**Kick-off: joint assembly cell**

Our service workshops rebuild robot joints by hand, and driving screws takes up most of the technicians' day. We will build our own assembly cell: three collaborative arms that drive screws, a fourth that handles parts, and four trolleys that bring the parts in trays. We need 20 cells a year.

- **Workpiece:** a joint with a 114 mm barrel, 134 mm high, about 1 kg. The face of its side port lies 68 mm from the barrel's axis. It is worked on either way up.
- **Screws:** M3 to M5, up to 6 N m.
- **Payload at the tool flange:** 5 kg for each screwdriving arm, 10 kg for the handling arm. Flanges to ISO 9409-1-50-4-M6.
- **Reach:** the handling arm should serve every tray place and every work position.
- **Trolleys:** at least nine joints to a tray and 20 kg of parts to a trolley. They are pushed home by hand at up to 0.25 m/s, and must then resist a 300 N pull.
- **Floor:** 2.9 x 3.4 m with the trolleys docked, out of level by up to 10 mm.
- **Access:** work surfaces 1.0 to 1.25 m high. A technician must be able to walk into the middle through a gap of at least 700 mm.
- **Moving in:** sections must pass a 1.1 m doorway and weigh no more than 300 kg each.
- **Safety:** no fence. Contact with people to ISO/TS 15066. The arms must hold their load when power fails. Each trolley position needs a start and a stop button.
- **Environment:** indoors, beside benches with swarf and oil mist. Arms to IP54.
- **Supply:** 48 V and CAN for the arms, 24 V for the rest. The controllers stand in their own cabinets and are not part of this project.

The designer's answer:

## Fitting four arms and four trolleys on the floor

| Layout | Result |
|---|---|
| Docks and tables in one line | 4 x 820 + 3 x 832 = 5,776 mm long; the floor gives 3,400 |
| One welded frame, 2,472 x 2,756 | does not pass a 1.1 m door |
| Four docks at the corners, three tables bolted between them | each section passes; the fourth side stays open |

I take the third. Each dock is 820 x 962 mm, or 948 wide over its feet, and weighs about 220 kg by its plate areas. The open side is 832 mm wide.

The handling arm could stand in the middle, but the outermost tray places are then 1,530 mm away and the technician has no room. At the inner edge of the front table its farthest place in the two nearest trays is 1,179 mm off. Links of 612 and 572 mm, with 115.5 mm more at the wrist, cover that. The two far trays stay out of reach.

To grip a joint in the left fixture, the arm's wrist stands 255 mm above its shoulder. It then reaches √(1,184² - 255²) + 115.5 = 1,272 mm forward and 192 mm aside, or 1,286 mm in all. The fixture is 1,244 mm away; one grid step (50 mm) farther out, it would be missed by 8 mm.

## Docking a trolley pushed by hand

A loaded trolley weighs about 80 kg. Acetal strips 588 mm apart guide its 586 mm top, and 30 mm ramps lead it in. A 400 N holding magnet is both stop and lock.

At 0.25 m/s the trolley brings 0.5 x 80 x 0.25² = 2.5 J. Its 10 x 50 crossbar spans 404 mm and springs at 637 N/mm with free ends, so the force is √(2 x 637 x 2,500) = 1.8 kN. The stress is 1,785 x 404 / 4 / 833 = 216 MPa, against a yield of 235. Fully clamped ends double the force, to 3.6 kN, at the same stress. A tube behind the magnet carries this past the 2 mm inner wall to the 8 mm rear frame.

## Tables that carry the arms

Each table is a 12 mm steel plate with M8 threads at 50 mm, on two folded beams. The beams bolt through slots in the cladding into the dock frames, and packers fill the slots so that the screws clamp through steel.

The handling arm stands over a beam. The small arms stand beside one, by up to 96 mm. If 400 mm of plate width works there, the 150 N m peak tilts the arm by about 0.001 rad, or 1 mm at the tool.

Each fixture has a seat for either end of the joint. A rest faces the port. At 6 N m its edge, 40 mm off the axis, takes 150 N.

The docks' stop buttons can't be reached from the middle. One more therefore hangs under the rear table's inner edge, on a folded bracket that also carries its socket. It sits 270 mm from the middle of that edge, toward the left table. At the middle, the handling arm's elbow would strike it when the shoulder swings low.

## One joint layout in four sizes

A planetary gear of about 100:1 needs several stages and has backlash. A hollow strain wave unit does it in one stage, brings its own crossed roller bearing, and lets the wires through. All 24 joints share this layout. Barrels are 76, 90, 116 and 150 mm.

Loads below are for the arm stretched out level, with the arm's own weight estimated.

| Axis (size) | Needed, N m | Rated / peak | Brake holds |
|---|---|---|---|
| Large shoulder (4) | 10 x 9.81 x 1.33 + 120 = 250 | 216 / 330 | 3.1 x 101 = 313 |
| Large elbow (3) | 10 x 9.81 x 0.72 + 40 = 111 | 98 / 150 | 1.34 x 101 = 135 |
| Small shoulder (3) | 5 x 9.81 x 0.94 + 53 = 99 | 98 / 150 | 135 |
| Large wrist (2) | 10 x 9.81 x 0.148 + 3.5 = 18 | 35 / 54 | 47 |
| Small wrist (1) | 5 x 9.81 x 0.125 + 1.5 = 7.6 | 11 / 28 | 27 |

At 70% efficiency, the small shoulder needs 99 / (101 x 0.7) = 1.40 N m, all that its motor is rated for. The large elbow needs 1.57 N m from the same motor. The structure is lightly loaded: 330 N m bends the 110 x 3 upper arm tube to 13 MPa.

## A brake that may slip

A sprung pin drops into a six-armed star when power goes, within 60 / 101 = 0.6° of output. If the star were fixed to the shaft, the gear would take the whole stop. With 10 kg at 1.33 m and 60°/s, the payload alone carries 0.5 x 17.7 x 1.05² = 9.8 J.

So the star turns on a bronze hub, squeezed between its flange and a washer by a disc spring. In size 4 this gives 2 x 0.2 x 390 N x 17.8 mm = 2.8 N m. The pin's side push raises it to 3.1. Each hub is set on the bench to within a tenth.

## Wires through turning joints

Four wires run from board to board through the hollow joints: 48 V, return and a CAN pair. They twist in the cable tubes, and a 130 mm well under each base gives them length. No wire crosses the last joint of a small arm, so it turns endlessly and drives the screw itself.

## Materials and processes at 20 cells a year

| Pieces | Material | Process, and what it asks |
|---|---|---|
| Dock plates, tables, trolley legs and bearers | S235 | laser-cut; tapped where screwed |
| Cladding, inner walls, shelves, packers, stop bracket | DC01, 2 mm | laser-cut; folded where needed |
| Posts, uprights, struts, handles | S235 tube | sawn or bent, then welded |
| Dock tops, trolley tops, trays | 5052-H32 | laser-cut; dock tops and trays folded |
| Joint housings, elbows | A356 | sand-cast round a core; 2 to 3 mm of stock in the machined bores |
| Carriers, front plates, flanges, collars, bases | 6061-T6 | turned, the large base's lugs milled; each bearing seat in one chucking with its rim |
| Rotor shafts | 7075-T6 | turned |
| Link tubes | 6063-T6 | sawn from extruded tube |
| Brake hub and washer; star | phosphor bronze; C45 | turned, laser-cut; flat parts tumbled free of burrs |
| Caps, 500 a year | PA12 | sintered powder, no mould |
| Guides, nests | acetal | sawn and milled; routed |
| Driver spindle | stainless 303 | turned |

Bought: gears, frameless motors, bearings, encoder rings, solenoids, gripper, driver bits of 2.5, 3 and 4 mm, screw presenters, magnets, buttons and castors.

## Assembly and service

1. Build each motor, shaft and brake as a drive and screw it into its housing. Add the output and the board.
2. Weld the dock frames, then add locks and feet. Level them where the cell will stand, then add cladding and tops.
3. Join the docks with beams and tables, and screw the middle's stop button under the rear table.
4. Build each arm outward from its base joint, plugging in the wires, then fit it to its bolted base.
5. Load the trays and roll in the trolleys.

For service, three or six screws free a cap and expose the board. Radial screws under a rubber band part a joint from its neighbour.

## Check against the brief

| Target | Verdict |
|---|---|
| Workpiece, either way up | met: seats of 114.4 and 98.4 mm |
| Screws to 6 N m | met: 11 N m rated. The fitted 2.5 mm bit suits M3; bits of 3 and 4 mm for M4 and M5 come with each screwdriving arm and are changed by hand |
| 5 kg payload | missed narrowly as a steady load at full stretch: the shoulder needs 99 N m of 98 rated, within peak; the stronger size 3 drive in the next row cures it |
| 10 kg payload | missed as a steady load at full reach: shoulder 16% and elbow 13% over rated, both within peak. Size 4 needs a gear rated for over 250 N m, size 3 a gear for over 111 and a motor for over 1.57; their extra weight must be added in |
| ISO flange | met: four M6 on a 50 mm circle, 31.5 mm pilot, 6 mm pin hole |
| Handling arm's reach | missed: it serves all three fixtures, but only two of the four trays. The far trays take a second handling arm, whose room beside the left table's fixture must still be checked: does the buyer want it, or may trolleys be swapped by hand? |
| Nine joints to a tray | met: 12 places |
| 20 kg, docking at 0.25 m/s | to be tested: 216 of 235 MPa in the crossbar, at an estimated weight; if it bends, 12 mm thickness gives 198 |
| 300 N pull | to be tested: paint on the crossbar weakens the magnet, so the face it meets must be left bare |
| Floor area | met: 2,600 x 3,008 mm over feet and handles |
| 10 mm out of level | met: about 12 mm up or down, but the upper nuts lie behind the cladding, part of which the tables' beams clamp, so the docks must be levelled before they are clad |
| Work height | met: 1,125 mm at the tables, 1,072 at the trolley tops |
| 700 mm gap | met: 825 mm between screw heads |
| Door and 300 kg | met by size; weight to be confirmed |
| ISO/TS 15066, IP54 | contact missed at full speed: the handling arm's tool does 1.33 x 1.05 = 1.4 m/s, but 10 kg alone may meet a chest at only 280 N / √(8 kg x 25,000 N/m) = 0.6. The small arms' tools, at 0.94 x 1.57 = 1.5 m/s, are too fast as well. The controllers must keep all four below 0.6, and the bare bits need a sprung sleeve. Both standards to be tested |
| Holding without power | met at rest in the shoulders, even with the brake a tenth low (large: 282 N m for 250). The large elbow's 122 for 111 hangs on an estimated weight, to be worked out with the new gears; friction to be tested |
| Start and stop buttons | met: one of each at every trolley, and one more stop button for the middle |
| 48 V, CAN and 24 V | met in kind, but the large shoulder and elbow lifting together at full speed draw (250 x 1.05 + 111 x 1.57) / 0.7 / 48 = 13 A through a 10 A fuse; the controllers must limit them |

Weak spots:
- After a power cut a falling joint slips before it stops, which matters in a cell without a fence. The controllers must therefore hold size 3 joints to 90°/s and size 4 joints to 60°/s, at some cost in cycle time. At twice these speeds size 3 would slip farthest in the large elbow: 0.5 x 5.2 x 3.14² = 26 J, and with the brake a tenth low, 26 J / (122 - 111) N m = 2.4 rad, or 135°. In size 4 the payload would carry 0.5 x 17.7 x 2.09² = 39 J, and with the brake a tenth low, 39 J / (282 - 250) N m = 1.2 rad, or 70°. The arm's own mass adds to that, and gear friction takes from it. Slip goes with speed squared, so about 135 / 4 = 34° remains in size 3 and about 70 / 4 = 18° in size 4, either one a drop of some 0.4 m at the tool. Stronger brakes, which the new gears must bear, or lower speeds must cut this before the contact trials.
- With the brake set a tenth high, a stop on the way up may pass the gear's momentary limit by an estimated 8% in size 3. The new size 3 gear must bear this, as a broken one drops the arm.
- The driver turns at 60 rpm, so 16 mm of M5 thread takes 20 s.
- The tables' stiffness under the small arms and the life of the twisting wires need trials.

The model that follows doesn't yet have the new gears, the new motor, the 3 and 4 mm bits, the bits' sleeves, the crossbar's bare face or a second handling arm. The gears, the motor, the brakes' slip, the contact speed and the buyer's answer on the far trays hold up its release.

design.py (build123d, millimetres) builds the pieces and their assembly, and ends with product, the parts list, where each made piece names the folder of its shop programs. Its other words: bodies: what moves as one, the first standing still; joins: how the copies of a body hold; joints: a tree, each at 0 in the pose drawn; stops: copies that meet at the end of a range; loops: pins that close a linkage; couples: gears, screws, belts and cables; order: each copy with the way it comes from, and how far; show: about six seconds of the product at work; yearly: how many are made in a year; spec: the ratings, loads, sizes and flows of such a product; drives: what moves each axis; tools: tool points with their payload; harnesses: wires and cables with their ends, holds and runs, cut to length. Part 1 of 3:

FILE: design.py
"""Assembly cell: four docks with tray trolleys, three tables, three screwdriving arms and one gripper arm."""
from collections import defaultdict
from dataclasses import dataclass
from functools import cache
from math import cos, radians, sin, tan

from build123d import *


# ---------------------------------------------------------------- joints
GAP = 1  # running gap at each seam
SLANT = 15  # of the seam under each cap
GASKET, GASKET_FREE, CAP_FOOT = 1, 1.5, 5.4  # foam, squeezed by a third when the cap's feet meet the housing
CAP_WALL = 2.5
CAP_SEAT = 5  # cap under its screw heads
BOSS_D, BOSS_IN, BOSS_DEPTH = 8, 5, 14  # bosses for the cap screws: size, set in from the barrel, depth
BAND, BAND_STRETCH = 1.5, 0.3
LEAD_IN = 0.5
SLIP = 0.08  # comes off each spigot and pilot
BOND, TUBE_BOND, RETAINED = 0.1, 0.25, 0.04  # play of a bonded seat, of one on a raw tube, and of a bearing in retaining compound
END_FLOAT = 0.3  # behind the rear bearing; the front one places the shaft
SEAL_SQUEEZE = 0.06  # of a shaft seal's section, at its rim and again at its lip
STOCK = 2  # machining stock on the castings
BEARING_SUNK = 1.5  # rear bearing, under the motor carrier's back
STAR_Z, STAR_T, STAR_ARMS = 2.2, 1.5, 6  # brake star: height above the motor carrier's back, thickness, arms
WASHER_T, HUB_FLANGE, HUB_WALL = 0.8, 1, 1  # the star's friction washer; its hub's flange, and wall under the flats
HUB_PLAY, SPRING_PLAY = 0.25, 0.4  # round the hub: of the star and washer, and of the disc spring
GROOVE, CLIP, CLIP_GAP = (0.3, 0.7), (1.6, 0.6), 2  # the hub's groove and its retaining ring, across and along the axis; the ring's gap
SHAFT_END, RING_Z, RING_TOP, STANDOFF = 5.3, 5.8, 8, 11  # heights above the motor carrier's back
STAR_TOP, WASHER_Z = STAR_Z + STAR_T, STAR_Z - WASHER_T
FLATS_TOP = STAR_Z + 0.3  # the hub's flats run past the washer, so that it bears on the star alone
BOARD_T = 1.6
VOLTS, BUS, INLET = 48, ("+48V", "GND", "CANH", "CANL"), "VIN"  # what runs from joint to joint; the supply in front of a board's fuse
RATIO, EFFICIENCY = 101, 0.7  # flexspline held, circular spline driven
STANDOFF_ANGLES, LEAD_ANGLE, BRAKE_ANGLE = (60, 180, 300), 120, 240  # from the side port
PIN_D, SOLENOID_D, SOLENOID_H = 4, 11, 16
PITCH = {3: 0.5, 4: 0.7, 5: 0.8, 6: 1, 8: 1.25, 10: 1.5, 12: 1.75, 16: 2}
CLEAR = {3: 3.4, 4: 4.5, 5: 5.5, 6: 6.6, 8: 9, 10: 11.5}
CAP_HEAD = {3: 5.5, 4: 7, 5: 8.5, 6: 10, 8: 13}  # ISO 4762
KEY = {3: 2.5, 4: 3, 5: 4, 6: 5, 8: 6, 10: 8}


@dataclass(frozen=True)
class Rear:
    """What two joint sizes share behind the motor."""
    name: str
    bearing: str
    shaft: float
    press: float  # under the wave generator and the brake hub: twice the shaft's tolerance
    race: float  # bearing: over the inner ring
    seat: float  # bearing: outside
    width: float
    bore: float
    tube: float
    tube_wall: float
    standoff_r: float
    pin_r: float
    ring_r: tuple  # output ring outside, motor ring inside and outside
    board_d: float
    bus_plug: tuple  # on the board; the second stands as far to the other side
    motor_plug: tuple
    hub: float  # brake hub: the sleeve that the star turns on
    friction_d: float  # of its flange and of the friction washer
    spring_h: float  # disc spring, as fitted

    spring_d = property(lambda b: b.friction_d - 1)
    flats = property(lambda b: b.shaft - 1 + 2 * HUB_WALL)
    groove_d = property(lambda b: b.hub - 2 * GROOVE[0])
    groove_z = property(lambda b: WASHER_Z - b.spring_h - CLIP[1])


SMALL = Rear("Small", "6803", 17, 0.055, 19.9, 26, 5, 13, 12, 1.5, 22, 16.5, (9.8, 10.5, 13.3), 64, (19, 10.5), (-2, 22), 19, 27, 0.6)
LARGE = Rear("Large", "6805", 25, 0.07, 28.8, 37, 7, 21, 20, 2, 37, 29, (15, 16, 21), 94, (26, 12), (-25, -3), 28, 43, 1)


@dataclass(frozen=True)
class Joint:
    """One size of joint. z runs from the output face to the cap, x points out of the side port. The inside is."""
    n: int
    d: float  # barrel
    port_z: float
    port_x: float
    seam: float  # height of the cap's seam on the axis
    top: float
    edge: float  # the cap's bevel
    wall: float
    cap_screws: int
    spigot: float
    depth: float  # of the spigot
    link_screw: tuple  # thread, length, count
    gear: int  # frame size
    gear_d: float
    gear_l: float
    spline: tuple  # circular spline: outside, width, bolt circle
    gear_pcd: float
    gear_screw: tuple
    out_screw: tuple
    flange: float  # thickness of the output flange
    plate: float  # of the front plate and the carrier's flange
    ledge: tuple  # the housing's inner ring: bore, height
    motor: tuple  # outside, stack, length, stator bore, rotor bore, bare rim
    torque: tuple  # motor; joint rated, peak
    winding: float  # N m an ampere; at full speed the motor's own voltage stays a twelfth or more under the supply
    grams: tuple  # flexspline, circular spline, wave generator, output bearing's outer and inner ring, stator, rotor
    rear: Rear
    spring: tuple  # the brake's disc spring: thickness, free height, newtons as fitted

    name = property(lambda j: f"Size {j.n}")
    r = property(lambda j: j.d / 2)
    sleeve = property(lambda j: j.d - 2 * BAND)  # under the band
    hat = property(lambda j: j.flange + j.gear_l)  # back of the gear
    shoulder = property(lambda j: j.hat + 2 * j.plate)
    nose = property(lambda j: j.hat + j.plate + 2)  # back of the front bearing
    stack = property(lambda j: j.nose + 1 + (j.motor[2] - j.motor[1]) / 2)
    floor = property(lambda j: j.nose + j.motor[2] + 2)
    deck = property(lambda j: j.floor + j.rear.width + BEARING_SUNK)  # back of the carrier
    seat_r = property(lambda j: (j.rear.seat + RETAINED) / 2)
    amps = property(lambda j: [round(t / RATIO / EFFICIENCY / j.winding, 1) for t in j.torque[1:]])  # rated, peak
    lead_r = property(lambda j: (j.motor[0] - 2 * j.motor[5] + j.motor[3] + 2.6) / 4)


S1 = Joint(1, 76, 46, 47.5, 75, 104, 10, 3.5, 3, 64, 9, (3, 10, 4), 14, 70, 23.5, (50, 6, 44), 64, (3, 30, 8), (3, 16, 8), 4, 3, (58, 9),
           (50, 14, 22, 35, 26, 1.6), (0.42, 11, 28), 0.083, (45, 45, 40, 190, 130, 113, 49), SMALL, (0.3, 0.85, 52))
S2 = Joint(2, 90, 59, 55.5, 93, 117, 9, 4, 3, 76, 10, (3, 10, 6), 17, 80, 26.5, (60, 6.5, 54), 74, (3, 30, 12), (3, 16, 12), 4, 3, (68, 9),
           (60, 10, 19, 43, 33, 1.8), (0.5, 35, 54), 0.14, (55, 70, 70, 235, 195, 140, 54), SMALL, (0.35, 0.95, 90))
S3 = Joint(3, 116, 65, 70, 109, 134, 9, 4, 3, 102, 11, (4, 12, 6), 25, 110, 34, (85, 10, 77), 102, (4, 40, 12), (4, 25, 12), 5, 4, (94, 11),
           (85, 13, 24, 63, 51, 2.2), (1.4, 98, 150), 0.165, (120, 180, 200, 520, 420, 334, 120), LARGE, (0.55, 1.5, 170))
S4 = Joint(4, 150, 87, 88, 143, 174, 11, 5, 6, 132, 12.5, (5, 16, 8), 32, 142, 42, (110, 14, 100), 132, (5, 50, 12), (5, 30, 12), 6, 5, (124, 15),
           (115, 25, 38, 87, 72, 2.8), (4.3, 216, 330), 0.255, (245, 450, 505, 1045, 850, 921, 367), LARGE, (0.7, 1.8, 390))


@dataclass(frozen=True)
class Arm:
    name: str
    joints: tuple
    base: float  # height of the base
    foot: tuple  # base: outside, thickness, bolt circle
    upper: float  # shoulder to elbow
    fore: float  # elbow to wrist
    tubes: tuple  # upper arm, forearm
    tool: float  # length of the tool flange
    speeds: tuple  # sizes 3 and 4 are held to 90 and 60, since their brakes slip after a power cut
    payload: float


UR5 = Arm("Small", (S3, S3, S3, S1, S1, S1), 23, (149, 11, 132), 425, 392, (90, 70), 35, (90, 90, 90, 180, 180, 360), 5)
UR10 = Arm("Large", (S4, S4, S3, S2, S2, S2), 39, (190, 14, 170), 612, 572, (110, 80), 32, (60, 60, 90, 180, 180, 180), 10)  # upper arm tube a stock size
TUBE_WALL, COLLAR, COLLAR_NOSE = 3, 6, 22
BEND_DROP, BEND_REACH, BEND_SOCKET = 52, 82, 22  # the small arm's elbow: forearm axis, mouth, depth of the socket
BEND_RADII = ((57, 48, 61), (55, 50, 59.5), (49, 44.5, 54), (42, 37.5, 47.5), (38, 32.5, 44))  # its sections: outside, inside, from the middle of the turn
FLUTE_ANGLES, FLUTE_R, FLUTE_AT, FLUTE_LEAN = (32, 58, 84), 16, (53.4, -28), 12  # scallops in the elbow, each side of its back
LUG_W, LUG_BLEND = 30, 8
WELL_D, WELL_BORE, WELL_L, SOCKET_D = 35, 25, 130, 20  # tube under each base that carries its socket
TOOL_D, TOOL_PCD, TOOL_PILOT, TOOL_FACE = 63, 50, 31.5, 10  # ISO 9409-1-50-4-M6
SPINDLE_L, BIT_L = 30, 52
GRIP_L, GRIP_LINK, GRIP_OPEN, GRIP_SWING = 124, 57, 64, (84, -4)  # gripper: body, links, their angle as it holds a cap, and open and shut
GRIP_PIVOTS, GRIP_MOUNT, GRIP_PAD, GRIP_WELL = ((24, -86), (12, -106)), 8, 2.3, 40

# ---------------------------------------------------------------- cell
HEIGHT = 1125
MIDDLE = 832  # the free square between the docks
DOCK_W, DOCK_D = 820, 962
OPENING = 648  # between the front posts
BACK = 361  # inner face of the rear wall, from the dock's middle
TOP_T, TOP_R, LIP, REAR_LIP = 8, 12, 112, 60
LIP_Y, REAR_LIP_W = (-452, 290), 500
SKIN, SKIN_Z, SKIN_R, CORNER_R = 2, 33, 12, 33
SEAM_Y, SEAM_GAP, RETURN_Y = -10, 2, -388
SEAM_SCREW, SEAM_ROWS = 20, (53, 470, 985, 1085)
SLOT_W, SLOT_ROWS, SIDE_SLOT, REAR_SLOT = 26, (1053, 931), (-386, 407), 310
VENT_Y, VENT_W, VENT_TOP, VENT_PITCH, VENTS = (197, 390), 10, 631, 31, 10
BUTTON_X, BUTTON_ROWS, BUTTON_HOLE = 372, (1015, 953), 22.3
TOP_SCREWS = [(s * x, y) for s in (1, -1) for x, y in ((360, -408), (360, -146), (360, 116), (360, 373), (302, 431), (120, 431))]
PLATE_T, SOLE_Z, FRAME_T, WALL_T = 10, 35, 8, 2  # the welded frame
FRAME_Y, FRAME_X, STILE, FRAME_BAND = (-455, 440), 372, 60, 205
POST, POST_WALL, POST_Y = 45, 4, (-405, 290)
RAIL_HOLES = [374 - 150 * k for k in range(5)]
FOOT_T, FOOT_L, FOOT_X, FOOT_Y, ANCHOR = 8, 190, (-103, -55, 107), (-390, 381), (82, 140, 14)
STUD_X, STUD_IN, STUD_L, NUT_H = 367, 30, 70, 14.8
GUIDE_T, GUIDE_Z, GUIDE_L, GUIDE_Y, GUIDE_PITCH = 10, (1013, 1080), 720, -80, 280
GUIDE_RAMP, GUIDE_SINK = (30, 7), 15.44  # its screws lie 1 deep
LOCK_D, LOCK_L, LOCK_Z, LOCK_LEAD = 40, 27, 1032, 15
STRUT_D, STRUT_WALL = 20, 3
DOCK_SOCKET = (120, 130)  # low in the inner rear wall
PENDANT, PENDANT_AT, PENDANT_OFF, PENDANT_Y = (300, 305, 5), (-263, 949), 12, (-338, -188)
TABLE_T, GRID = 12, 50
BEAM_W, BEAM_T, BEAM_SIDE, BEAM_END, BEAM_BOLTS, BEAM_HOLE = 150, 5, 50, 76, 60, 100
SIDE_BEAMS, REAR_BEAMS = ((-200, 200), (-200, 350)), (-150, 150)  # from each table's middle
PACKER = (90, SLOT_W - 1)
STOP_BRACKET, STOP_AT, STOP_SCREW = (130, 120, 90), (-333, 270), 45  # under the rear table: size along x, y and down; place from the table's middle, beside the large arm's swing
STOP_ROWS = (30, 72)  # its button and its socket, down from the table
FIXTURE, FIXTURE_T, FIXTURE_PITCH = 180, 10, 150
FIXTURE_SEATS = ((114.4, 3.5), (98.4, 6.3))  # size and depth for a joint on its output face, and for one on its cap
REST, REST_PLAY = (80, 16, 100), 0.3
FEEDER_W, FEEDER_L, FEEDER_H, FEEDER_STEP, FEEDER_LOW, FEEDER_LEAD = 160, 200, 148, 78, 76, (-25, 45)

# ---------------------------------------------------------------- trolleys and trays
CART_Z, CART_T, CART_Y, CART_W, CART_STEP = 1072, 5, (-489, 335), (568, 586), -82
TRACK = 232  # from the middle to each side frame
UPRIGHT, UPRIGHT_WALL, UPRIGHT_Y = (40, 60), 2, (-212, 32)
LEG_W, LEG_T, CASTOR_Y = 80, 12, (-444, 264)
CASTOR_H, WHEEL_D, WHEEL_W, TRAIL = 128, 100, 32, 40
BEARER_W, BEARER_T, BEARER_Y = 60, 10, (-315, 334)
CART_SCREWS = [(s * x, y) for s in (1, -1) for x, y in ((248, 120), (248, 97), (232, 32), (232, -212), (248, -277), (248, -300))]
CROSSBAR = (10, 50)
HANDLE_D, HANDLE_WALL, HANDLE_R, HANDLE_PATH = 25, 2, 45, ((-535, 1010), (-612, 778))
RACK_T, RACK_PITCH, RACK_HOLES, RACK_Z = 4, 45, 18, 195
SHELF_T, SHELF_H, SHELF_Y, SHELF_ROWS = 2, 40, (-184, 246), (5, 11)
TRAY_W, TRAY_L, TRAY_H, TRAY_T, TRAY_RIM, TRAY_Y = 360, 604, 105, 2, 24, -88
HAND_SLOT = (165, 36)
NEST_T, NEST_LEG, NEST_PITCH, NEST_PIN = 10, 92, (118, 146), 12
SEAT_D, SEAT_T, SEAT_PIN = 105, 3, 13
SEAT_PLAY, SEAT_BARB = 0.3, 0.5
WORK_D, WORK_PORT, WORK_SEAM, WORK_TOP = 114, (65, 68), 107, 134  # the joints that the cell builds

# Each arm: kind, place, and the angles of its six axes, all 0 with the arm straight up.
ARMS = {
    "left": (UR5, (305, 1255), (104, -10, -100, 20, 90, 0)),
    "rear": (UR5, (1124, -307), (66, 27, -136, 19, 90, 0)),
    "front": (UR5, (290, -1268), (11, 1, -90, -1, 90, 0)),
    "large": (UR10, (-18, -522), (121, -17, 108, 35, 90, -57)),
}

UP, DOWN = (Align.CENTER, Align.CENTER, Align.MIN), (Align.CENTER, Align.CENTER, Align.MAX)
CUT = Mode.SUBTRACT
HALF_W, HALF_D = DOCK_W / 2, DOCK_D / 2
DOCK_X, DOCK_Y = MIDDLE / 2 + HALF_W, MIDDLE / 2 + HALF_D
DECK_Z, FRAME_Z = HEIGHT - TOP_T - PLATE_T, SOLE_Z + PLATE_T
LIP_X, LIP_BACK = OPENING / 2 - TOP_R - TOP_T, BACK - TOP_R - TOP_T
WALL_X = OPENING / 2 + SKIN
REST_X = WORK_PORT[1] + REST_PLAY + REST[1] / 2
STRUT_L = HALF_D - SKIN - FRAME_T - (BACK + SKIN + WALL_T)
LEG_Z, BEARER_Z = CASTOR_H + LEG_T, CART_Z - CART_T - BEARER_T


# ---------------------------------------------------------------- sketches and hole features
def outline(points, plane=Plane.XY):
    """A closed sketch through points; a third number rounds that corner."""
    with BuildSketch(plane) as sketch:
        Polygon(*[p[:2] for p in points], align=None)
        for x, y, radius in (p for p in points if len(p) > 2):
            fillet(sketch.vertices().sort_by_distance((x, y, 0))[0], radius)
    return sketch.sketch


def chamfered(points):
    """The corners of a turned profile; a third number chamfers that corner."""
    corners = []
    for before, p, after in zip(points[-1:] + points, points, points[1:] + points[:1]):
        here = Vector(p[:2])
        corners += [tuple(here + (Vector(q[:2]) - here).normalized() * p[2])[:2] for q in (before, after)] if len(p) > 2 else [p]
    return corners


def profile(points):
    """Half section (radius, z) of a round piece."""
    return outline(chamfered(points), Plane.XZ)


def folded(points, t, radii, plane=Plane.XY):
    """Section of a sheet that lies to the left of points, with square bends of these inside radii."""
    path = [Vector(p) for p in points]
    left = [(b - a).normalized().rotate(Axis.Z, 90) for a, b in zip(path, path[1:])]
    near, far = [tuple(path[0])[:2]], [tuple(path[0] + left[0] * t)[:2]]
    for p, a, b, r in zip(path[1:], left, left[1:], radii):
        inward = a.cross(b).Z > 0
        near.append((p.X, p.Y, r + t * inward))
        far.append((*tuple(p + (a + b) * t)[:2], r + t * (not inward)))
    return outline(near + [tuple(path[-1])[:2], tuple(path[-1] + left[-1] * t)[:2]] + far[::-1], plane)


def facing(point, way):
    """A hole's mouth or a screw's seat, with z pointing out of the material."""
    return Plane(origin=point, z_dir=way).location


def circle_of(r, z, count, start=0, way=(0, 0, 1)):
    return [Rot(0, 0, start + 360 * k / count) * facing((r, 0, z), way) for k in range(count)]


def drill(mouths, d, depth):
    with Locations(*mouths):
        Cylinder(d / 2, depth, align=DOWN, mode=CUT)


def tap_blind(mouths, thread, depth):
    drill(mouths, thread, depth)
    drill(mouths, thread - PITCH[thread], depth + 3 * PITCH[thread])


def countersink(mouths, thread, depth):
    """Clearance holes for ISO 10642 screws."""
    drill(mouths, CLEAR[thread], depth)
    with Locations(*[mouth * Pos(0, 0, 0.7) for mouth in mouths]):
        Cone(0, 1.12 * thread + 0.7, 1.12 * thread + 0.7, align=DOWN, mode=CUT)
        Cylinder(1.12 * thread + 0.7, 1.5, align=UP, mode=CUT)


# ---------------------------------------------------------------- hole patterns of the arms
def port(j):
    return Pos(j.port_x, 0, j.port_z) * Rot(0, 90, 0)


def seam_plane(seam, lift=0):
    return Plane(origin=(0, 0, seam), x_dir=(cos(radians(SLANT)), 0, sin(radians(SLANT))), z_dir=(-sin(radians(SLANT)), 0, cos(radians(SLANT)))).offset(lift)


def radial_holes(j, r, face=0):
    """Round a sleeve whose mouth lies at z = face and looks up."""
    count = j.link_screw[2]
    return circle_of(r, face - j.depth / 2, count, 180 / count, (1, 0, 0))


def sleeve_holes(j, at=Location()):
    return [at * h for h in radial_holes(j, j.sleeve / 2 - 0.3)]


def gear_holes(j, z):
    return circle_of(j.gear_pcd / 2, z, j.gear_screw[2], 180 / j.gear_screw[2], (0, 0, -1))


def output_holes(j, z=0):
    return circle_of(j.spline[2] / 2, z, j.out_screw[2], 0, (0, 0, -1))


def cap_holes(j, lift=0):
    """Where the cap screws pass through the slanted seam."""
    spots = [h.position for h in circle_of(j.r - BOSS_IN, 0, j.cap_screws, 180 / j.cap_screws)]
    return [Pos(p.X, p.Y, j.seam + p.X * tan(radians(SLANT)) + lift) for p in spots]


def polar(r, angle, z=0):
    return Rot(0, 0, angle) * Pos(r, 0, z)


def standoff_holes(rear, z):
    return [polar(rear.standoff_r, angle, z) for angle in STANDOFF_ANGLES]


def base_holes(arm):
    return circle_of(arm.foot[2] / 2, arm.foot[1], 4, 45)


def dowel_holes():
    return circle_of(UR5.foot[2] / 2, UR5.foot[1], 4)


def tool_holes(z):
    return circle_of(TOOL_PCD / 2, z, 4, 45, (0, 0, -1))


def sleeve_cut(j):
    """What is machined from a casting for a spigot and its band; the mouth lies at z = 0."""
    with BuildPart() as cut:
        revolve(profile([(0, 1), (j.spigot / 2 + LEAD_IN + 1, 1), (j.spigot / 2, -LEAD_IN), (j.spigot / 2, -j.depth), (0, -j.depth)]))
        revolve(profile([(j.sleeve / 2, 1), (j.r + 15, 1), (j.r + 15, -j.depth), (j.sleeve / 2, -j.depth)]))
    return cut.part


# ---------------------------------------------------------------- castings and caps
@cache
def tee(d, port_z, port_x, top, foot=0):
    """Outer body of a joint: a barrel blended into its side port."""
    with BuildPart() as body:
        with Locations((0, 0, foot - d / 4)):
            Cylinder(d / 2, top - foot + d / 2, align=UP, rotation=(0, 0, 180))
        with BuildSketch(Plane.YZ):
            with Locations((0, port_z)):
                Circle(d / 2 - 1)
        extrude(amount=port_x + d / 4)
        fillet(body.edges().filter_by(GeomType.BSPLINE), d / 16)
        with Locations((port_x, 0, foot)):
            Box(2 * d, 2 * d, top - foot, align=(Align.MAX, Align.CENTER, Align.MIN), mode=Mode.INTERSECT)
    return body.part


def seam_top(j):
    return round(j.seam + j.r * tan(radians(SLANT))) + STOCK


@cache
def housing_room(j, driven=True):
    """The cored inside of a housing."""
    inner, mouth, end = j.r - j.wall, j.spigot / 2 - 2.5, seam_top(j) + 5
    ledge = j.shoulder + j.ledge[1]
    with BuildPart() as room:
        with BuildSketch(Plane.YZ):
            with Locations((0, j.port_z)):
                Circle(mouth)
        extrude(amount=j.port_x + 8)
        if driven:
            seat = j.gear_d / 2 - STOCK
            Cylinder(j.r - 0.5, ledge, align=UP, mode=CUT, rotation=(0, 0, 180))
            steps = [(seat, -8), (seat, j.shoulder - STOCK), (j.ledge[0] / 2, j.shoulder - STOCK + 0.5), (j.ledge[0] / 2, ledge - 0.5), (inner, ledge + 0.5)]
        else:
            steps = [(mouth - 0.5, -8), (mouth - 0.5, j.depth + 3), (inner, j.depth + 10)]
        revolve(profile([(0, -8), *steps, (inner, end), (0, end)]))
        for hole in cap_holes(j, -BOSS_DEPTH):
            with Locations(hole):
                Cylinder(BOSS_D / 2, 2 * j.r, align=UP, mode=CUT)
                Sphere(BOSS_D / 2, mode=CUT)
    return room.part


@cache
def make_housing(j, driven=True):
    """With driven false it is the large arm's elbow head, which has a sleeve in place of the gear seat."""
    with BuildPart() as housing:
        add(tee(j.d, j.port_z, j.port_x, seam_top(j)))
        add(housing_room(j, driven), mode=CUT)
        split(bisect_by=seam_plane(j.seam), keep=Keep.BOTTOM)
        for mouth in (port(j),) if driven else (port(j), Rot(180, 0, 0)):
            add(mouth * sleeve_cut(j), mode=CUT)
            countersink(sleeve_holes(j, mouth), j.link_screw[0], (j.sleeve - j.spigot) / 2 + 1)
        if driven:
            revolve(profile([(0, -1), (j.gear_d / 2 + LEAD_IN + 1, -1), (j.gear_d / 2, LEAD_IN), (j.gear_d / 2, j.shoulder), (0, j.shoulder)]), mode=CUT)
            drill(gear_holes(j, j.shoulder), j.gear_screw[0], j.ledge[1] + 1)
        tap_blind(cap_holes(j, 1), 3, 9)
    return housing.part


def bend_body(inside):
    """The small arm's elbow, lofted round a quarter turn from the joint to the forearm tube."""
    hinge, drop = BEND_RADII[0][2], BEND_DROP - BEND_RADII[-1][2]
    with BuildPart() as body:
        for k, radii in enumerate(BEND_RADII):
            turn, reach = radians(90 * k / (len(BEND_RADII) - 1)), radii[2]
            with BuildSketch(Plane((hinge - reach * cos(turn), 0, -drop - reach * sin(turn)), x_dir=(cos(turn), 0, sin(turn)), z_dir=(sin(turn), 0, -cos(turn)))):
                Circle(radii[inside])
        loft()
        Cylinder(S3.spigot / 2 - 2.5 if inside else S3.r, S3.depth + (1 if inside else 3), align=DOWN)
        with BuildSketch(Plane.YZ.offset(BEND_REACH)):
            with Locations((0, -BEND_DROP)):
                Circle(BEND_RADII[-1][inside] + (0.5 if inside else 1.5))
        extrude(amount=-BEND_SOCKET - (0.5 if inside else 2))
        if not inside:
            with Locations(*[polar(FLUTE_AT[0], 180 + s * a, FLUTE_AT[1]) * Rot(0, FLUTE_LEAN, 0) * Pos(FLUTE_R, 0) for a in FLUTE_ANGLES for s in (1, -1)]):
                Cylinder(FLUTE_R, 46, mode=CUT)
    return body.part


@cache
def make_elbow_bend():
    with BuildPart() as bend:
        add(bend_body(False))
        add(bend_body(True), mode=CUT)
        add(sleeve_cut(S3), mode=CUT)
        countersink(sleeve_holes(S3), S3.link_screw[0], (S3.sleeve - S3.spigot) / 2 + 1)
        drill([facing((BEND_REACH, 0, -BEND_DROP), (1, 0, 0))], UR5.tubes[1] + TUBE_BOND, BEND_SOCKET - 2)
    return bend.part


def dome(r, top, edge):
    """Half section of a cap before its seam is cut."""
    return outline([(0, 0), (r, 0), (r, top - edge, 4), (r - edge * 1.3, top, 4), (0, top)], Plane.XZ)


@cache
def make_cap(j):
    seats = cap_holes(j, GASKET + CAP_SEAT)
    with BuildPart() as cap:
        revolve(dome(j.r, j.top, j.edge))
        revolve(dome(j.r - CAP_WALL, j.top - CAP_WALL, j.edge - 1), mode=CUT)
        with Locations(*cap_holes(j, -2)):
            Cylinder(BOSS_D / 2 + 0.5, j.top, align=UP)
        revolve(dome(j.r, j.top, j.edge), mode=Mode.INTERSECT)
        split(bisect_by=seam_plane(j.seam, GASKET), keep=Keep.TOP)
        with Locations(*cap_holes(j, -1)):
            Cylinder(CAP_FOOT / 2, CAP_SEAT, align=UP)
        split(bisect_by=seam_plane(j.seam), keep=Keep.TOP)
        drill(seats, CLEAR[3], 2 * CAP_SEAT)
        with Locations(*seats):
            Cylinder(3.1, j.top, align=UP, mode=CUT)
    return cap.part


@cache
def make_gasket(j):
    """An oval of closed-cell EPDM in the slanted seam, drawn at its free thickness."""
    spots = [tuple(seam_plane(j.seam).to_local_coords(h.position))[:2] for h in cap_holes(j, GASKET / 2)]
    longer, width = j.d / cos(radians(SLANT)) - j.d, j.d - 0.8
    with BuildPart() as gasket:
        with BuildSketch():
            SlotCenterToCenter(longer, width)
            SlotCenterToCenter(longer, width - 2 * j.wall, mode=CUT)
            with Locations(*spots):
                Circle(BOSS_D / 2 + 0.5)
                Circle(CAP_FOOT / 2 + 0.2, mode=CUT)
        extrude(amount=GASKET_FREE)
    return gasket.part


@cache
def make_band(j):
    """Its bore is smaller than the sleeve that it is stretched over."""
    return ring(j.sleeve - 2 * BAND_STRETCH, j.d, 0.5 - j.depth, GAP - 0.4)


# ---------------------------------------------------------------- turned pieces of the joints
def carrier_profile(j):
    face, stator, b = j.hat + j.plate, (j.motor[0] + BOND) / 2, j.rear
    rim, barrel, stack_top, seat_top = (j.gear_d - SLIP) / 2, j.motor[0] / 2 + 2.5, j.stack + j.motor[1], j.floor + b.width + END_FLOAT
    return [(stator, face, LEAD_IN), (rim, face, 0.3), (rim, j.shoulder, LEAD_IN), (barrel, j.shoulder), (barrel, j.deck, LEAD_IN),
            (b.seat / 2 - 1.3, j.deck), (b.seat / 2 - 1.3, seat_top), (j.seat_r, seat_top), (j.seat_r, j.floor, 0.3),
            (stator - 0.8, j.floor), (stator - 0.8, stack_top), (stator, stack_top)]


def lead_hole(j):
    return polar(min(j.lead_r, j.motor[0] / 2 - 4.5), LEAD_ANGLE, j.deck)


@cache
def make_carrier(j):
    thick = j.deck - j.floor
    with BuildPart() as carrier:
        revolve(profile(carrier_profile(j)))
        drill(gear_holes(j, j.hat + j.plate), CLEAR[j.gear_screw[0]], j.plate)
        drill(standoff_holes(j.rear, j.deck), 3, thick)
        drill([lead_hole(j)], 7, thick)
        drill([polar(j.rear.pin_r, BRAKE_ANGLE, j.deck)], PIN_D + 0.2, thick)  # guides the brake pin
    return carrier.part


def front_plate_profile(j):
    b, rim = j.rear, (j.gear_d - SLIP) / 2
    low, hub = j.nose - b.width - 1.5, b.seat / 2 + 2.5
    return [(b.seat / 2 - 1.3, low), (hub, low, 0.3), (hub, j.hat), (rim, j.hat, 0.3), (rim, j.hat + j.plate, 0.3), (j.motor[0] / 2, j.hat + j.plate),
            (j.motor[0] / 2, j.nose, LEAD_IN), (j.seat_r, j.nose, 0.3), (j.seat_r, j.nose - b.width), (b.seat / 2 - 1.3, j.nose - b.width)]


@cache
def make_front_plate(j):
    with BuildPart() as plate:
        revolve(profile(front_plate_profile(j)))
        drill(gear_holes(j, j.hat), CLEAR[j.gear_screw[0]], j.plate)
    return plate.part


def shaft_profile(j):
    b, start, end = j.rear, j.flange + 0.5, j.deck + SHAFT_END
    tip, journal, land, seat = (b.shaft - 1 + b.press) / 2, (b.shaft - RETAINED) / 2, b.race / 2 - 0.2, (j.motor[4] - BOND) / 2
    cam_top, rotor = start + j.spline[1] + 4, (j.stack - 2, j.stack + j.motor[1] + 2)
    journal_top = j.floor + b.width - 0.3  # short of the bearing's back, on which the brake hub stops
    return [(b.bore / 2, start), (tip, start, 0.3), (tip, cam_top), (journal, cam_top, 0.2), (journal, j.nose), (land, j.nose), (land, j.nose + 1),
            (seat + 1, j.nose + 1), (seat + 1, rotor[0]), (seat, rotor[0]), (seat, rotor[1], LEAD_IN), (land, rotor[1]), (land, j.floor),
            (journal, j.floor), (journal, journal_top, 0.2), (tip, journal_top), (tip, end, 0.3), (b.bore / 2, end)]


@cache
def make_rotor_shaft(j):
    with BuildPart() as shaft:
        revolve(profile(shaft_profile(j)))
    return shaft.part


def recess(j):
    """Radius inside a spigot's rim."""
    return (j.spline[2] + CAP_HEAD[j.out_screw[0]]) / 2 + 0.75


def flange_profile(j):
    spigot, low, pilot, tube = (j.spigot - SLIP) / 2, -GAP - j.depth, (j.spline[0] + SLIP) / 2, (j.rear.tube + BOND) / 2
    return [(tube, 0, LEAD_IN), (recess(j), 0), (recess(j), low, 0.3), (spigot, low, LEAD_IN), (spigot, j.flange + 2, LEAD_IN),
            (pilot, j.flange + 2, 0.3), (pilot, j.flange), (tube, j.flange)]


@cache
def make_output_flange(j):
    with BuildPart() as flange:
        revolve(profile(flange_profile(j)))
        drill(output_holes(j), CLEAR[j.out_screw[0]], j.flange)
        drill(radial_holes(j, j.spigot / 2, -GAP), j.link_screw[0], j.spigot / 2 - recess(j) + 0.5)
    return flange.part


@cache
def make_cable_tube(j):
    with BuildPart() as tube:
        with BuildSketch():
            Circle(j.rear.tube / 2)
            Circle(j.rear.tube / 2 - j.rear.tube_wall, mode=CUT)
        extrude(amount=j.deck + RING_TOP)
    return tube.part


@cache
def make_brake_star(rear):
    """Turns on its hub, and is held only by friction on its two faces. Drawn with a gap under the pin."""
    with BuildPart() as star:
        with BuildSketch():
            Circle(rear.pin_r - PIN_D / 2 - 1)
            with PolarLocations(0, STAR_ARMS, BRAKE_ANGLE + 180 / STAR_ARMS):
                Rectangle(rear.pin_r + 1, rear.pin_r / 4, align=(Align.MIN, Align.CENTER))
            Circle((rear.hub + HUB_PLAY) / 2, mode=CUT)
        extrude(amount=STAR_T)
    return star.part


def hub_profile(rear):
    """z runs from the motor carrier's back. The star bears under the flange; the motor's encoder ring lies on it, round a pilot."""
    bore, sleeve, rim, pilot, back = (rear.shaft - 1) / 2, rear.hub / 2, rear.friction_d / 2, rear.ring_r[1] - BOND / 2, STAR_TOP + HUB_FLANGE
    return [(bore, -BEARING_SUNK, 0.3), (sleeve, -BEARING_SUNK, 0.3), (sleeve, STAR_TOP), (rim, STAR_TOP), (rim, back), (pilot, back), (pilot, SHAFT_END, 0.3), (bore, SHAFT_END)]


@cache
def make_brake_hub(rear):
    with BuildPart() as hub:
        revolve(profile(hub_profile(rear)))
        add(ring(rear.groove_d, rear.friction_d, rear.groove_z, rear.groove_z + GROOVE[1]), mode=CUT)
        with BuildSketch(Plane.XY.offset(FLATS_TOP)):
            Circle(rear.friction_d / 2)
            Rectangle(rear.flats, 2 * rear.friction_d, mode=CUT)
        extrude(amount=-FLATS_TOP - BEARING_SUNK, mode=CUT)
    return hub.part


@cache
def make_friction_washer(rear):
    """Slides along the hub's flats, which turn it."""
    with BuildPart() as washer:
        with BuildSketch(mode=Mode.PRIVATE) as hole:
            Circle((rear.hub + HUB_PLAY) / 2)
            Rectangle(rear.flats + HUB_PLAY, rear.friction_d, mode=Mode.INTERSECT)
        with BuildSketch():
            Circle(rear.friction_d / 2)
            add(hole.sketch, mode=CUT)
        extrude(amount=WASHER_T)
    return washer.part


def board_notches(rear):
    """Radius, angle and size of each notch: the bus, the motor leads, and on the small board the cap's bosses."""
    edge = rear.board_d / 2
    bosses = [(S1.r - BOSS_IN, angle, BOSS_D / 2 + 1.2) for angle in STANDOFF_ANGLES] if rear is SMALL else []
    return [(edge - 1, 0, 6), (edge - 1, LEAD_ANGLE, 6), *bosses]


@cache
def make_board(rear):
    with BuildPart() as board:
        with BuildSketch():
            Circle(rear.board_d / 2)
            Circle(rear.tube / 2 - 1, mode=CUT)
            for r, angle, size in board_notches(rear):
                with Locations(polar(r, angle)):
                    Circle(size, mode=CUT)
            with Locations(*standoff_holes(rear, 0)):
                Circle(1.6, mode=CUT)
            with Locations(polar(rear.pin_r, BRAKE_ANGLE)):
                Circle(PIN_D / 2 + 0.3, mode=CUT)
        extrude(amount=BOARD_T)
    return board.part


# ---------------------------------------------------------------- bought parts of the joints
def ring(inside, outside, z0, z1, broken=()):
    """broken: the corners that are chamfered, counted from the bore's lower end outward."""
    corners = [(inside / 2, z0), (outside / 2, z0), (outside / 2, z1), (inside / 2, z1)]
    with BuildPart() as part:
        revolve(profile([(*p, 0.3) if k in broken else p for k, p in enumerate(corners)]))
    return part.part


def pitch_r(j):
    return j.gear * 2.54 / 2


def race_r(j):
    return j.spline[0] / 2 + 1.5


@cache
def make_flexspline(j):
    """A thin hat, without its teeth"""
    r, back = pitch_r(j), j.hat - j.gear_l / 10
    with BuildPart() as hat:
        revolve(profile([(r - 0.6, j.flange + 0.5), (r - 0.1, j.flange + 0.5), (r - 0.1, j.hat - 0.8), (race_r(j) + 0.1, j.hat - 0.8), (race_r(j) + 0.1, back),
                         (j.gear_d / 2 - 0.01, back), (j.gear_d / 2 - 0.01, j.hat), (race_r(j), j.hat), (race_r(j), j.hat - 0.3), (r - 0.6, j.hat - 0.3)]))
        drill(gear_holes(j, back), CLEAR[j.gear_screw[0]], j.gear_l)
    return hat.part


@cache
def make_circular_spline(j):
    with BuildPart() as spline:
        add(ring(2 * pitch_r(j), j.spline[0], j.flange, j.flange + j.spline[1], (1,)))
        drill(output_holes(j, j.flange), CLEAR[j.out_screw[0]], j.spline[1])
    return spline.part


@cache
def make_wave_generator(j):
    """The oval cam and its thin ball bearing, as one round piece"""
    start, bore = j.flange + 0.5, (j.rear.shaft - 1) / 2
    with BuildPart() as cam:
        revolve(profile([(bore, start), (pitch_r(j) - 0.7, start), (pitch_r(j) - 0.7, start + j.spline[1]), (bore + 3, start + j.spline[1]),
                         (bore + 3, start + j.spline[1] + 4), (bore, start + j.spline[1] + 4, 0.3)]))
    return cam.part


def output_thread(j):
    return j.out_screw[1] - j.flange - j.spline[1] + 2


@cache
def make_output_bearing(j, inner):
    z0, z1 = j.flange + j.spline[1], j.hat - j.gear_l / 10
    with BuildPart() as race:
        if inner:
            add(ring(2 * pitch_r(j) + 1.5, 2 * race_r(j), z0, z1))
            drill(output_holes(j, z0), j.out_screw[0], output_thread(j))
        else:
            add(ring(2 * race_r(j) + 0.1, j.gear_d - 0.02, z0, z1))
            drill(gear_holes(j, z0), CLEAR[j.gear_screw[0]], j.gear_l)
    return race.part


@cache
def make_stator(j):
    d, stack, length, bore, _, rim = j.motor
    z0, z1, coil = j.stack, j.stack + stack, (length - stack) / 2
    with BuildPart() as stator:
        revolve(profile([(bore / 2, z0), (bore / 2 + 1.3, z0), (bore / 2 + 1.3, z0 - coil, 1), (d / 2 - rim, z0 - coil, 1), (d / 2 - rim, z0), (d / 2, z0),
                         (d / 2, z1, 0.3), (d / 2 - rim, z1), (d / 2 - rim, z1 + coil, 1), (bore / 2 + 1.3, z1 + coil, 1), (bore / 2 + 1.3, z1), (bore / 2, z1)]))
    return stator.part


@cache
def make_rotor(j):
    return ring(j.motor[4], j.motor[3] - 1.2, j.stack - 2, j.stack + j.motor[1] + 2, (0, 3))


@cache
def make_bearing(rear, inner):
    return ring(rear.shaft, rear.race, 0, rear.width, (0, 3)) if inner else ring(rear.race + 0.1, rear.seat, 0, rear.width, (1, 2))


@cache
def make_seal(j):
    """Drawn free."""
    squeeze = round(SEAL_SQUEEZE * (j.gear_d - j.spigot), 1)
    return ring(j.spigot - SLIP - squeeze, j.gear_d + squeeze, 0.5, 4)


@cache
def make_motor_ring(rear):
    return ring(2 * rear.ring_r[1], 2 * rear.ring_r[2], STAR_TOP + HUB_FLANGE, RING_TOP)


@cache
def make_output_ring(rear):
    return ring(rear.tube + BOND, 2 * rear.ring_r[0], RING_Z, RING_TOP)


@cache
def make_solenoid():
    with BuildPart() as coil:
        Cylinder(SOLENOID_D / 2, SOLENOID_H, align=UP)
        Cylinder(PIN_D / 2 + 0.05, SOLENOID_H - 3, align=UP, mode=CUT)
    return coil.part


@cache
def make_brake_pin():
    """Lifted, as under power."""
    return ring(0, PIN_D, STAR_TOP + 0.7 - STANDOFF - BOARD_T, SOLENOID_H - 3)


@cache
def make_brake_spring(j):
    """A disc spring, drawn squeezed as it sits: its inner edge on the retaining ring, its outer edge under the friction washer."""
    b, t = j.rear, j.spring[0]
    inner, outer, low = (b.hub + SPRING_PLAY) / 2, b.spring_d / 2, WASHER_Z - b.spring_h
    with BuildPart() as spring:
        revolve(profile([(inner, low), (outer, WASHER_Z - t), (outer, WASHER_Z), (inner, low + t)]))
    return spring.part


@cache
def make_retaining_ring(rear):
    """One open turn of flat wire; it has no lugs, so that it runs true and clears the carrier's bore."""
    with BuildPart() as clip:
        with BuildSketch(Plane.XY.offset(rear.groove_z)):
            Circle(rear.groove_d / 2 + CLIP[0])
            Circle(rear.groove_d / 2, mode=CUT)
            Rectangle(CLIP_GAP, rear.hub, align=(Align.CENTER, Align.MIN), mode=CUT)
        extrude(amount=CLIP[1])
    return clip.part


@cache
def make_standoff(thread, length, stud):
    with BuildPart() as standoff:
        with BuildSketch():
            RegularPolygon(CAP_HEAD[thread] / 2, 6, major_radius=False)
        extrude(amount=length)
        Cylinder(thread / 2, stud, align=DOWN)
        drill([Pos(0, 0, length)], thread, 2 * thread + 1)
    return standoff.part


@cache
def make_screw(standard, thread, length):
    r = thread / 2
    head, top, key = {"ISO4762": ([(r, 0), (CAP_HEAD.get(thread, 0) / 2, 0), (CAP_HEAD.get(thread, 0) / 2, thread)], thread, KEY[thread]),
                      "ISO7380": ([(r, 0), (0.9 * thread, 0), (0.85 * thread, 0.2 * thread), (0.42 * thread, 0.55 * thread)], 0.55 * thread, KEY[thread] * 0.8),
                      "ISO10642": ([(r, -0.62 * thread), (1.12 * thread, 0)], 0, KEY[thread] * 0.8)}[standard]
    with BuildPart() as screw:
        revolve(profile([(0, -length), (r, -length), *head, (0, top)]))
        with BuildSketch(Plane.XY.offset(top)):
            RegularPolygon(key / 2, 6, major_radius=False)
        extrude(amount=-0.45 * thread, mode=CUT)
    return screw.part


@cache
def make_nut(thread, flats, height):
    with BuildPart() as nut:
        with BuildSketch():
            RegularPolygon(flats / 2, 6, major_radius=False)
            Circle(thread / 2, mode=CUT)
        extrude(amount=height)
    return nut.part


# ---------------------------------------------------------------- links, bases and tools
def collar_profile(j, tube):
    """The spigot points down from z = 0."""
    spigot, nose = (j.spigot - SLIP) / 2, (tube - TUBE_BOND) / 2 - TUBE_WALL
    rim, bore = max(j.sleeve / 2 - 1, tube / 2 + 1), min(recess(j) - 1, nose - 3)
    return [(recess(j), -j.depth, 0.3), (spigot, -j.depth, LEAD_IN), (spigot, 0.1), (rim, 0.1), (rim, 2), (tube / 2 + 0.5, COLLAR),
            (nose, COLLAR), (nose, COLLAR + COLLAR_NOSE, 1), (bore, COLLAR + COLLAR_NOSE, LEAD_IN), (bore, 0), (recess(j), -2)]


@cache
def make_collar(j, tube):
    with BuildPart() as collar:
        revolve(profile(collar_profile(j, tube)))
        drill(radial_holes(j, j.spigot / 2), j.link_screw[0], j.spigot / 2 - recess(j) + 1.5)
    return collar.part


def tube_span(arm, fore):
    """Where a link's tube starts and ends, from the axis before it."""
    _, shoulder, elbow, wrist = arm.joints[:4]
    if not fore:
        return shoulder.port_x + COLLAR, arm.upper - elbow.port_x - COLLAR
    return elbow.port_x + COLLAR if arm is UR10 else BEND_REACH - BEND_SOCKET + 2, arm.fore - wrist.port_x - COLLAR


@cache
def make_link_tube(arm, fore):
    start, end = tube_span(arm, fore)
    with BuildPart() as tube:
        with BuildSketch():
            Circle(arm.tubes[fore] / 2)
            Circle(arm.tubes[fore] / 2 - TUBE_WALL, mode=CUT)
        extrude(amount=end - start)
    return tube.part


def base_profile(arm):
    j, (d, thick, _), floor = arm.joints[0], arm.foot, 8
    barrel = [(j.r, thick), (j.r, arm.base - j.depth - 0.3)] if arm is UR10 else []
    return [((WELL_D + BOND) / 2, 0, LEAD_IN), (d / 2, 0, LEAD_IN), (d / 2, thick, 1), *barrel, (j.sleeve / 2, barrel[1][1] if barrel else thick),
            (j.sleeve / 2, arm.base, 0.3), (j.spigot / 2, arm.base, LEAD_IN), (j.spigot / 2, arm.base - j.depth), (j.spigot / 2 - 4, arm.base - j.depth),
            (j.spigot / 2 - 4, floor), ((WELL_D + BOND) / 2, floor)]


def lugged_foot():
    """The large base seen from above: a round with four lugs, blended in."""
    r, half, tip = S4.r + 1, LUG_W / 2, UR10.foot[0] / 2 - 0.5
    root = ((r + LUG_BLEND) ** 2 - (half + LUG_BLEND) ** 2) ** 0.5
    touch = Vector(root, half + LUG_BLEND) * r / (r + LUG_BLEND)
    with BuildPart() as foot:
        with BuildSketch():
            with BuildLine():
                for angle in range(45, 360, 90):
                    a, b, c, d, e = (Vector(p).rotate(Axis.Z, angle) for p in ((touch.X, -touch.Y), (root, -half), (tip, 0), (root, half), touch))
                    RadiusArc(a, b, LUG_BLEND)
                    ThreePointArc(b, c, d)
                    RadiusArc(d, e, LUG_BLEND)
                    RadiusArc(e, a.rotate(Axis.Z, 90), -r)
            make_face()
        extrude(amount=UR10.base, dir=(0, 0, 1))
    return foot.part


@cache
def make_base(arm):
    j = arm.joints[0]
    with BuildPart() as base:
        revolve(profile(base_profile(arm)))
        if arm is UR10:
            add(lugged_foot(), mode=Mode.INTERSECT)
        drill(base_holes(arm), CLEAR[8], arm.foot[1])
        if arm is UR5:
            drill(dowel_holes(), 8, arm.foot[1])
        countersink(sleeve_holes(j, Pos(0, 0, arm.base)), j.link_screw[0], (j.sleeve - j.spigot) / 2 + 1)
    return base.part


def well_profile():
    return [(SOCKET_D / 2, -WELL_L), (WELL_D / 2, -WELL_L, LEAD_IN), (WELL_D / 2, 8, LEAD_IN), (WELL_BORE / 2, 8, 1), (WELL_BORE / 2, 10 - WELL_L), (SOCKET_D / 2, 10 - WELL_L)]


@cache
def make_well():
    """Hangs through the table and gives the wires length to twist."""
    with BuildPart() as well:
        revolve(profile(well_profile()))
    return well.part


@cache
def make_socket(thread, d, length):
    """A round panel socket; its flange bears at z = 0 and its plug comes from below."""
    with BuildPart() as socket:
        revolve(profile([(0, -4), (d / 2 - 4, -4), (d / 2 - 4, -length), (d / 2 - 2, -length), (d / 2 - 2, -4), (d / 2, -4), (d / 2, 0), (thread / 2, 0), (thread / 2, 9), (0, 9)]))
    return socket.part


def tool_flange_profile(arm):
    """The sleeve's mouth lies at z = 0, the ISO 9409-1-50-4-M6 face below."""
    j, face = arm.joints[5], -arm.tool
    return [(TOOL_PILOT / 2, face, LEAD_IN), (TOOL_D / 2, face, LEAD_IN), (TOOL_D / 2, face + 6), (j.r - 0.5, face + 12), (j.r - 0.5, -j.depth), (j.sleeve / 2, -j.depth),
            (j.sleeve / 2, 0, 0.3), (j.spigot / 2, 0, LEAD_IN), (j.spigot / 2, -j.depth), (j.spigot / 2 - 3, -j.depth), (j.spigot / 2 - 3, face + TOOL_FACE + 6),
            (10, face + TOOL_FACE + 6), (10, face + 6), (TOOL_PILOT / 2, face + 6)]


def tool_pin_hole(arm):
    return facing((TOOL_PCD / 2, 0, -arm.tool), (0, 0, -1))


@cache
def make_tool_flange(arm):
    j = arm.joints[5]
    with BuildPart() as flange:
        revolve(profile(tool_flange_profile(arm)))
        tap_blind(tool_holes(-arm.tool), 6, TOOL_FACE)
        drill([tool_pin_hole(arm)], 6, 7)
        with Locations(tool_pin_hole(arm) * Pos(0, 0, -7)):
            Cone(0, 3, 1.8, align=DOWN, mode=CUT)
        countersink(sleeve_holes(j), j.link_screw[0], (j.sleeve - j.spigot) / 2 + 1)
    return flange.part


def spindle_profile():
    pilot = (TOOL_PILOT - SLIP) / 2
    return [(3, -SPINDLE_L), (6, -SPINDLE_L, LEAD_IN), (6, -18), (13, -5), (TOOL_D / 2 - 0.5, -5, LEAD_IN), (TOOL_D / 2 - 0.5, 0, 0.3), (pilot, 0), (pilot, 4, LEAD_IN),
            (4, 4), (4, 12 - SPINDLE_L), (3, 12 - SPINDLE_L)]


@cache
def make_spindle():
    with BuildPart() as spindle:
        revolve(profile(spindle_profile()))
        drill(tool_holes(-5), CLEAR[6], 5)
    return spindle.part


@cache
def make_bit():
    with BuildPart() as bit:
        revolve(profile([(0, -BIT_L), (1.2, -BIT_L), (1.2, 4 - BIT_L), (3.5, 9 - BIT_L), (3.5, -8), (0, -8)]))
        with BuildSketch():
            RegularPolygon(4, 6, major_radius=False)
        extrude(amount=-8)
        Cylinder(3, 9, align=UP)
    return bit.part


@cache
def make_gripper_mount():
    pilot = (TOOL_PILOT - SLIP) / 2
    with BuildPart() as mount:
        revolve(profile([(8, 4), (pilot, 4, LEAD_IN), (pilot, 0), (35, 0, 1), (35, -GRIP_MOUNT, 1), (8, -GRIP_MOUNT)]))
        countersink(tool_holes(-GRIP_MOUNT), 6, GRIP_MOUNT)
    return mount.part


@cache
def make_gripper_body():
    with BuildPart() as body:
        extrude(outline([(-16, -GRIP_MOUNT), (-16, -24), (-28, -36, 8), (-28, -62, 20), (-34, -76, 20), (-34, -100, 10), (-24, -GRIP_L, 8), (24, -GRIP_L, 8), (34, -100, 10),
                         (34, -76, 20), (28, -62, 20), (28, -36, 8), (16, -24), (16, -GRIP_MOUNT)], Plane.XZ), amount=18, both=True)
        with Locations((0, 0, GRIP_PIVOTS[0][1] + 24.5)):
            Box(80, 20.2, 80, align=DOWN, mode=CUT)
        for x, z in GRIP_PIVOTS:
            with Locations((x, 0, z), (-x, 0, z)):
                Cylinder(2.5, 38, rotation=(90, 0, 0))
        drill([Pos(0, 0, -GRIP_MOUNT)], 16, GRIP_WELL)
    return body.part


@cache
def make_gripper_link(geared):
    """Hangs from its pivot at the origin; the geared one carries a worm wheel."""
    with BuildPart() as link:
        with BuildSketch(Plane.XZ):
            SlotCenterPoint((0, -GRIP_LINK / 2), (0, 0), 10)
            Circle(GRIP_PIVOTS[0][0] - 0.5 if geared else 5)
            with Locations((0, 0), (0, -GRIP_LINK)):
                Circle(2.55, mode=CUT)
        extrude(amount=4.9, both=True)
    return link.part


def finger_face():
    """The pad in front of it is squeezed by 0.3."""
    return WORK_D / 2 + GRIP_PAD - 0.3 - GRIP_PIVOTS[0][0] - GRIP_LINK * sin(radians(GRIP_OPEN))


@cache
def make_gripper_pad():
    with BuildPart() as pad:
        with Locations((finger_face(), 0, -60)):
            Box(GRIP_PAD, 24, 26, align=(Align.MAX, Align.CENTER, Align.CENTER))
    return pad.part

@cache
def make_gripper_finger():
    """From the outer link's tip at the origin."""
    (dx, dz), pad = (b - a for a, b in zip(*GRIP_PIVOTS)), finger_face()
    with BuildPart() as finger:
        extrude(outline([(6, 6, 5), (-6, 6, 4), (dx - 6, dz + 2, 4), (pad, -45), (pad, -74), (pad + 7, -74, 3), (pad + 11, -42), (6, -6, 4)], Plane.XZ), amount=14, both=True)
        with Locations((0, 0, dz - 9)):
            Box(60, 20.2, 60, align=UP, mode=CUT)
        with Locations((0, 0, 0), (dx, 0, dz)):
            Cylinder(2.5, 30, rotation=(90, 0, 0))
    return finger.part


# ---------------------------------------------------------------- docks; the opening looks to -y
def top_screw_holes(z):
    return [Pos(x, y, z) for x, y in TOP_SCREWS]


def stud_holes(z):
    return [Pos(s * STUD_X, y, z) for s in (1, -1) for y in (FOOT_Y[0] + STUD_IN, FOOT_Y[1] - STUD_IN)]


def horseshoe():
    x, y, r = HALF_W - SKIN, HALF_D - SKIN, SKIN_R + 1
    half = [(WALL_X, BACK + SKIN), (WALL_X, -y, r), (x, -y, r), (x, y, CORNER_R + 1)]
    return outline(half + [(-p[0], *p[1:]) for p in half[::-1]])


@cache
def make_deck():
    with BuildPart() as deck:
        extrude(horseshoe(), amount=PLATE_T)
        drill(top_screw_holes(PLATE_T), 10, PLATE_T)
    return deck.part


@cache
def make_sole():
    with BuildPart() as sole:
        extrude(horseshoe(), amount=PLATE_T)
        drill(stud_holes(PLATE_T), 17.5, PLATE_T)
    return sole.part


def return_holes(x):
    """Where the front panel's return is screwed, in a wall that looks to -x."""
    return [facing((x, POST_Y[0], z), (-1, 0, 0)) for z in (SEAM_ROWS[0] + 10, SEAM_ROWS[1])]


@cache
def make_post():
    with BuildPart() as post:
        with BuildSketch(Plane.XY.offset(FRAME_Z)):
            RectangleRounded(POST, POST, 2 * POST_WALL)
            RectangleRounded(POST - 2 * POST_WALL, POST - 2 * POST_WALL, POST_WALL, mode=CUT)
        extrude(amount=DECK_Z - FRAME_Z)
        drill([Pos(0, -POST_Y[0]) * h for h in return_holes(-POST / 2)], 4, POST_WALL)
    return post.part


def seam_spots(seam):
    return [(seam + s * SEAM_SCREW, z) for z in SEAM_ROWS for s in (1, -1)]


def beam_spots(rear):
    """Where table beams may be bolted, along a wall."""
    places = REAR_BEAMS if rear else sorted({s * y for pair in SIDE_BEAMS for y in pair for s in (1, -1)})
    return [(y + s * BEAM_BOLTS / 2, SLOT_ROWS[0]) for y in places for s in (1, -1)]


def frame_holes(rear):
    """Thread and places of the tapped holes in a wall frame, which is drawn flat."""
    rail = [] if rear else [(y, SLOT_ROWS[1]) for y in RAIL_HOLES] + [(y, z) for y in PENDANT_Y for z in SLOT_ROWS]
    return [(6, seam_spots(0 if rear else SEAM_Y)), (8, beam_spots(rear) + rail)]


@cache
def make_wall_frame(rear):
    """The dark band behind the slots, on three stiles."""
    (start, end), seam = ((-FRAME_X, FRAME_X), 0) if rear else (FRAME_Y, SEAM_Y)
    low, high = FRAME_Z + STILE / 2, DECK_Z - FRAME_BAND
    with BuildPart() as frame:
        extrude(outline([(start, FRAME_Z), (end, FRAME_Z), (end, DECK_Z), (start, DECK_Z)]), amount=FRAME_T)
        for a, b in ((start + STILE / 2, seam - STILE / 2), (seam + STILE / 2, end - STILE / 2)):
            extrude(outline([(a, low, 20), (b, low, 20), (b, high, 20), (a, high, 20)]), amount=FRAME_T, mode=CUT)
        for thread, spots in frame_holes(rear):
            drill([Pos(*p, FRAME_T) for p in spots], thread, FRAME_T)
        if rear:
            drill([Pos(0, LOCK_Z, FRAME_T)], STRUT_D - 2 * STRUT_WALL, FRAME_T)  # lets the driver reach the lock's screw
    return frame.part


@cache
def make_inner_wall(rear):
    start, end = (-WALL_X, WALL_X) if rear else (POST_Y[0] - POST, BACK + SKIN)
    with BuildPart() as wall:
        extrude(outline([(start, FRAME_Z), (end, FRAME_Z), (end, DECK_Z), (start, DECK_Z)]), amount=WALL_T)
        if rear:
            drill([Pos(0, LOCK_Z, WALL_T)], CLEAR[6], WALL_T)
            drill([Pos(LOCK_LEAD, LOCK_Z, WALL_T)], 8, WALL_T)
            drill([Pos(*DOCK_SOCKET, WALL_T)], 16.5, WALL_T)
        else:
            drill([Pos(h.position.Y, h.position.Z, WALL_T) for h in return_holes(0)], CLEAR[4], WALL_T)
    return wall.part


@cache
def make_strut():
    """Takes the trolley's knock from the lock to the rear frame."""
    return ring(STRUT_D - 2 * STRUT_WALL, STRUT_D, 0, STRUT_L)


def slots(plane, start, end, rows, width):
    with BuildSketch(plane) as sketch:
        with Locations(*[((start + end) / 2, z) for z in rows]):
            SlotOverall(end - start, width)
    return sketch.sketch


def side_seam_holes():
    return [facing((HALF_W, y, z), (1, 0, 0)) for y, z in seam_spots(SEAM_Y)]


def rear_seam_holes():
    return [facing((x, HALF_D, z), (0, 1, 0)) for x, z in seam_spots(0)]


@cache
def make_corner_panel(hand):
    section = folded([(HALF_W, SEAM_Y + SEAM_GAP / 2), (HALF_W, HALF_D), (SEAM_GAP / 2, HALF_D)], SKIN, [CORNER_R], Plane.XY.offset(SKIN_Z))
    side, rear = Plane.YZ.offset(HALF_W), Plane.XZ.offset(-HALF_D)
    with BuildPart() as panel:
        extrude(section, amount=HEIGHT - TOP_T - SKIN_Z)
        extrude(slots(side, *SIDE_SLOT, SLOT_ROWS, SLOT_W), amount=SKIN, both=True, mode=CUT)
        extrude(slots(rear, -REAR_SLOT, REAR_SLOT, SLOT_ROWS, SLOT_W), amount=SKIN, both=True, mode=CUT)
        extrude(slots(side, *VENT_Y, [VENT_TOP - k * VENT_PITCH for k in range(VENTS)], VENT_W), amount=SKIN, both=True, mode=CUT)
        drill(side_seam_holes() + rear_seam_holes(), CLEAR[6], SKIN)
        if hand < 0:
            mirror(about=Plane.YZ, mode=Mode.REPLACE)
    return panel.part


def button_holes():
    return [Plane((BUTTON_X, -HALF_D, z), x_dir=(1, 0, 0), z_dir=(0, -1, 0)).location for z in BUTTON_ROWS]


@cache
def make_front_panel(hand):
    path = [(OPENING / 2, RETURN_Y), (OPENING / 2, -HALF_D), (HALF_W, -HALF_D), (HALF_W, SEAM_Y - SEAM_GAP / 2)]
    with BuildPart() as panel:
        extrude(folded(path, SKIN, [SKIN_R, SKIN_R], Plane.XY.offset(SKIN_Z)), amount=HEIGHT - TOP_T - SKIN_Z)
        extrude(slots(Plane.YZ.offset(HALF_W), *SIDE_SLOT, SLOT_ROWS, SLOT_W), amount=SKIN, both=True, mode=CUT)
        drill(side_seam_holes(), CLEAR[6], SKIN)
        drill(return_holes(OPENING / 2), CLEAR[4], SKIN)
        if hand > 0:
            drill(button_holes(), BUTTON_HOLE, SKIN)
        else:
            mirror(about=Plane.YZ, mode=Mode.REPLACE)
    return panel.part


def guide_holes(x):
    return [facing((s * x, GUIDE_Y + k * GUIDE_PITCH, sum(GUIDE_Z) / 2), (-s, 0, 0)) for s in (1, -1) for k in (-1, 0, 1)]


def rear_lip_holes():
    return [facing((80 * k - 200, LIP_BACK, HEIGHT - REAR_LIP + 15), (0, -1, 0)) for k in range(6)]
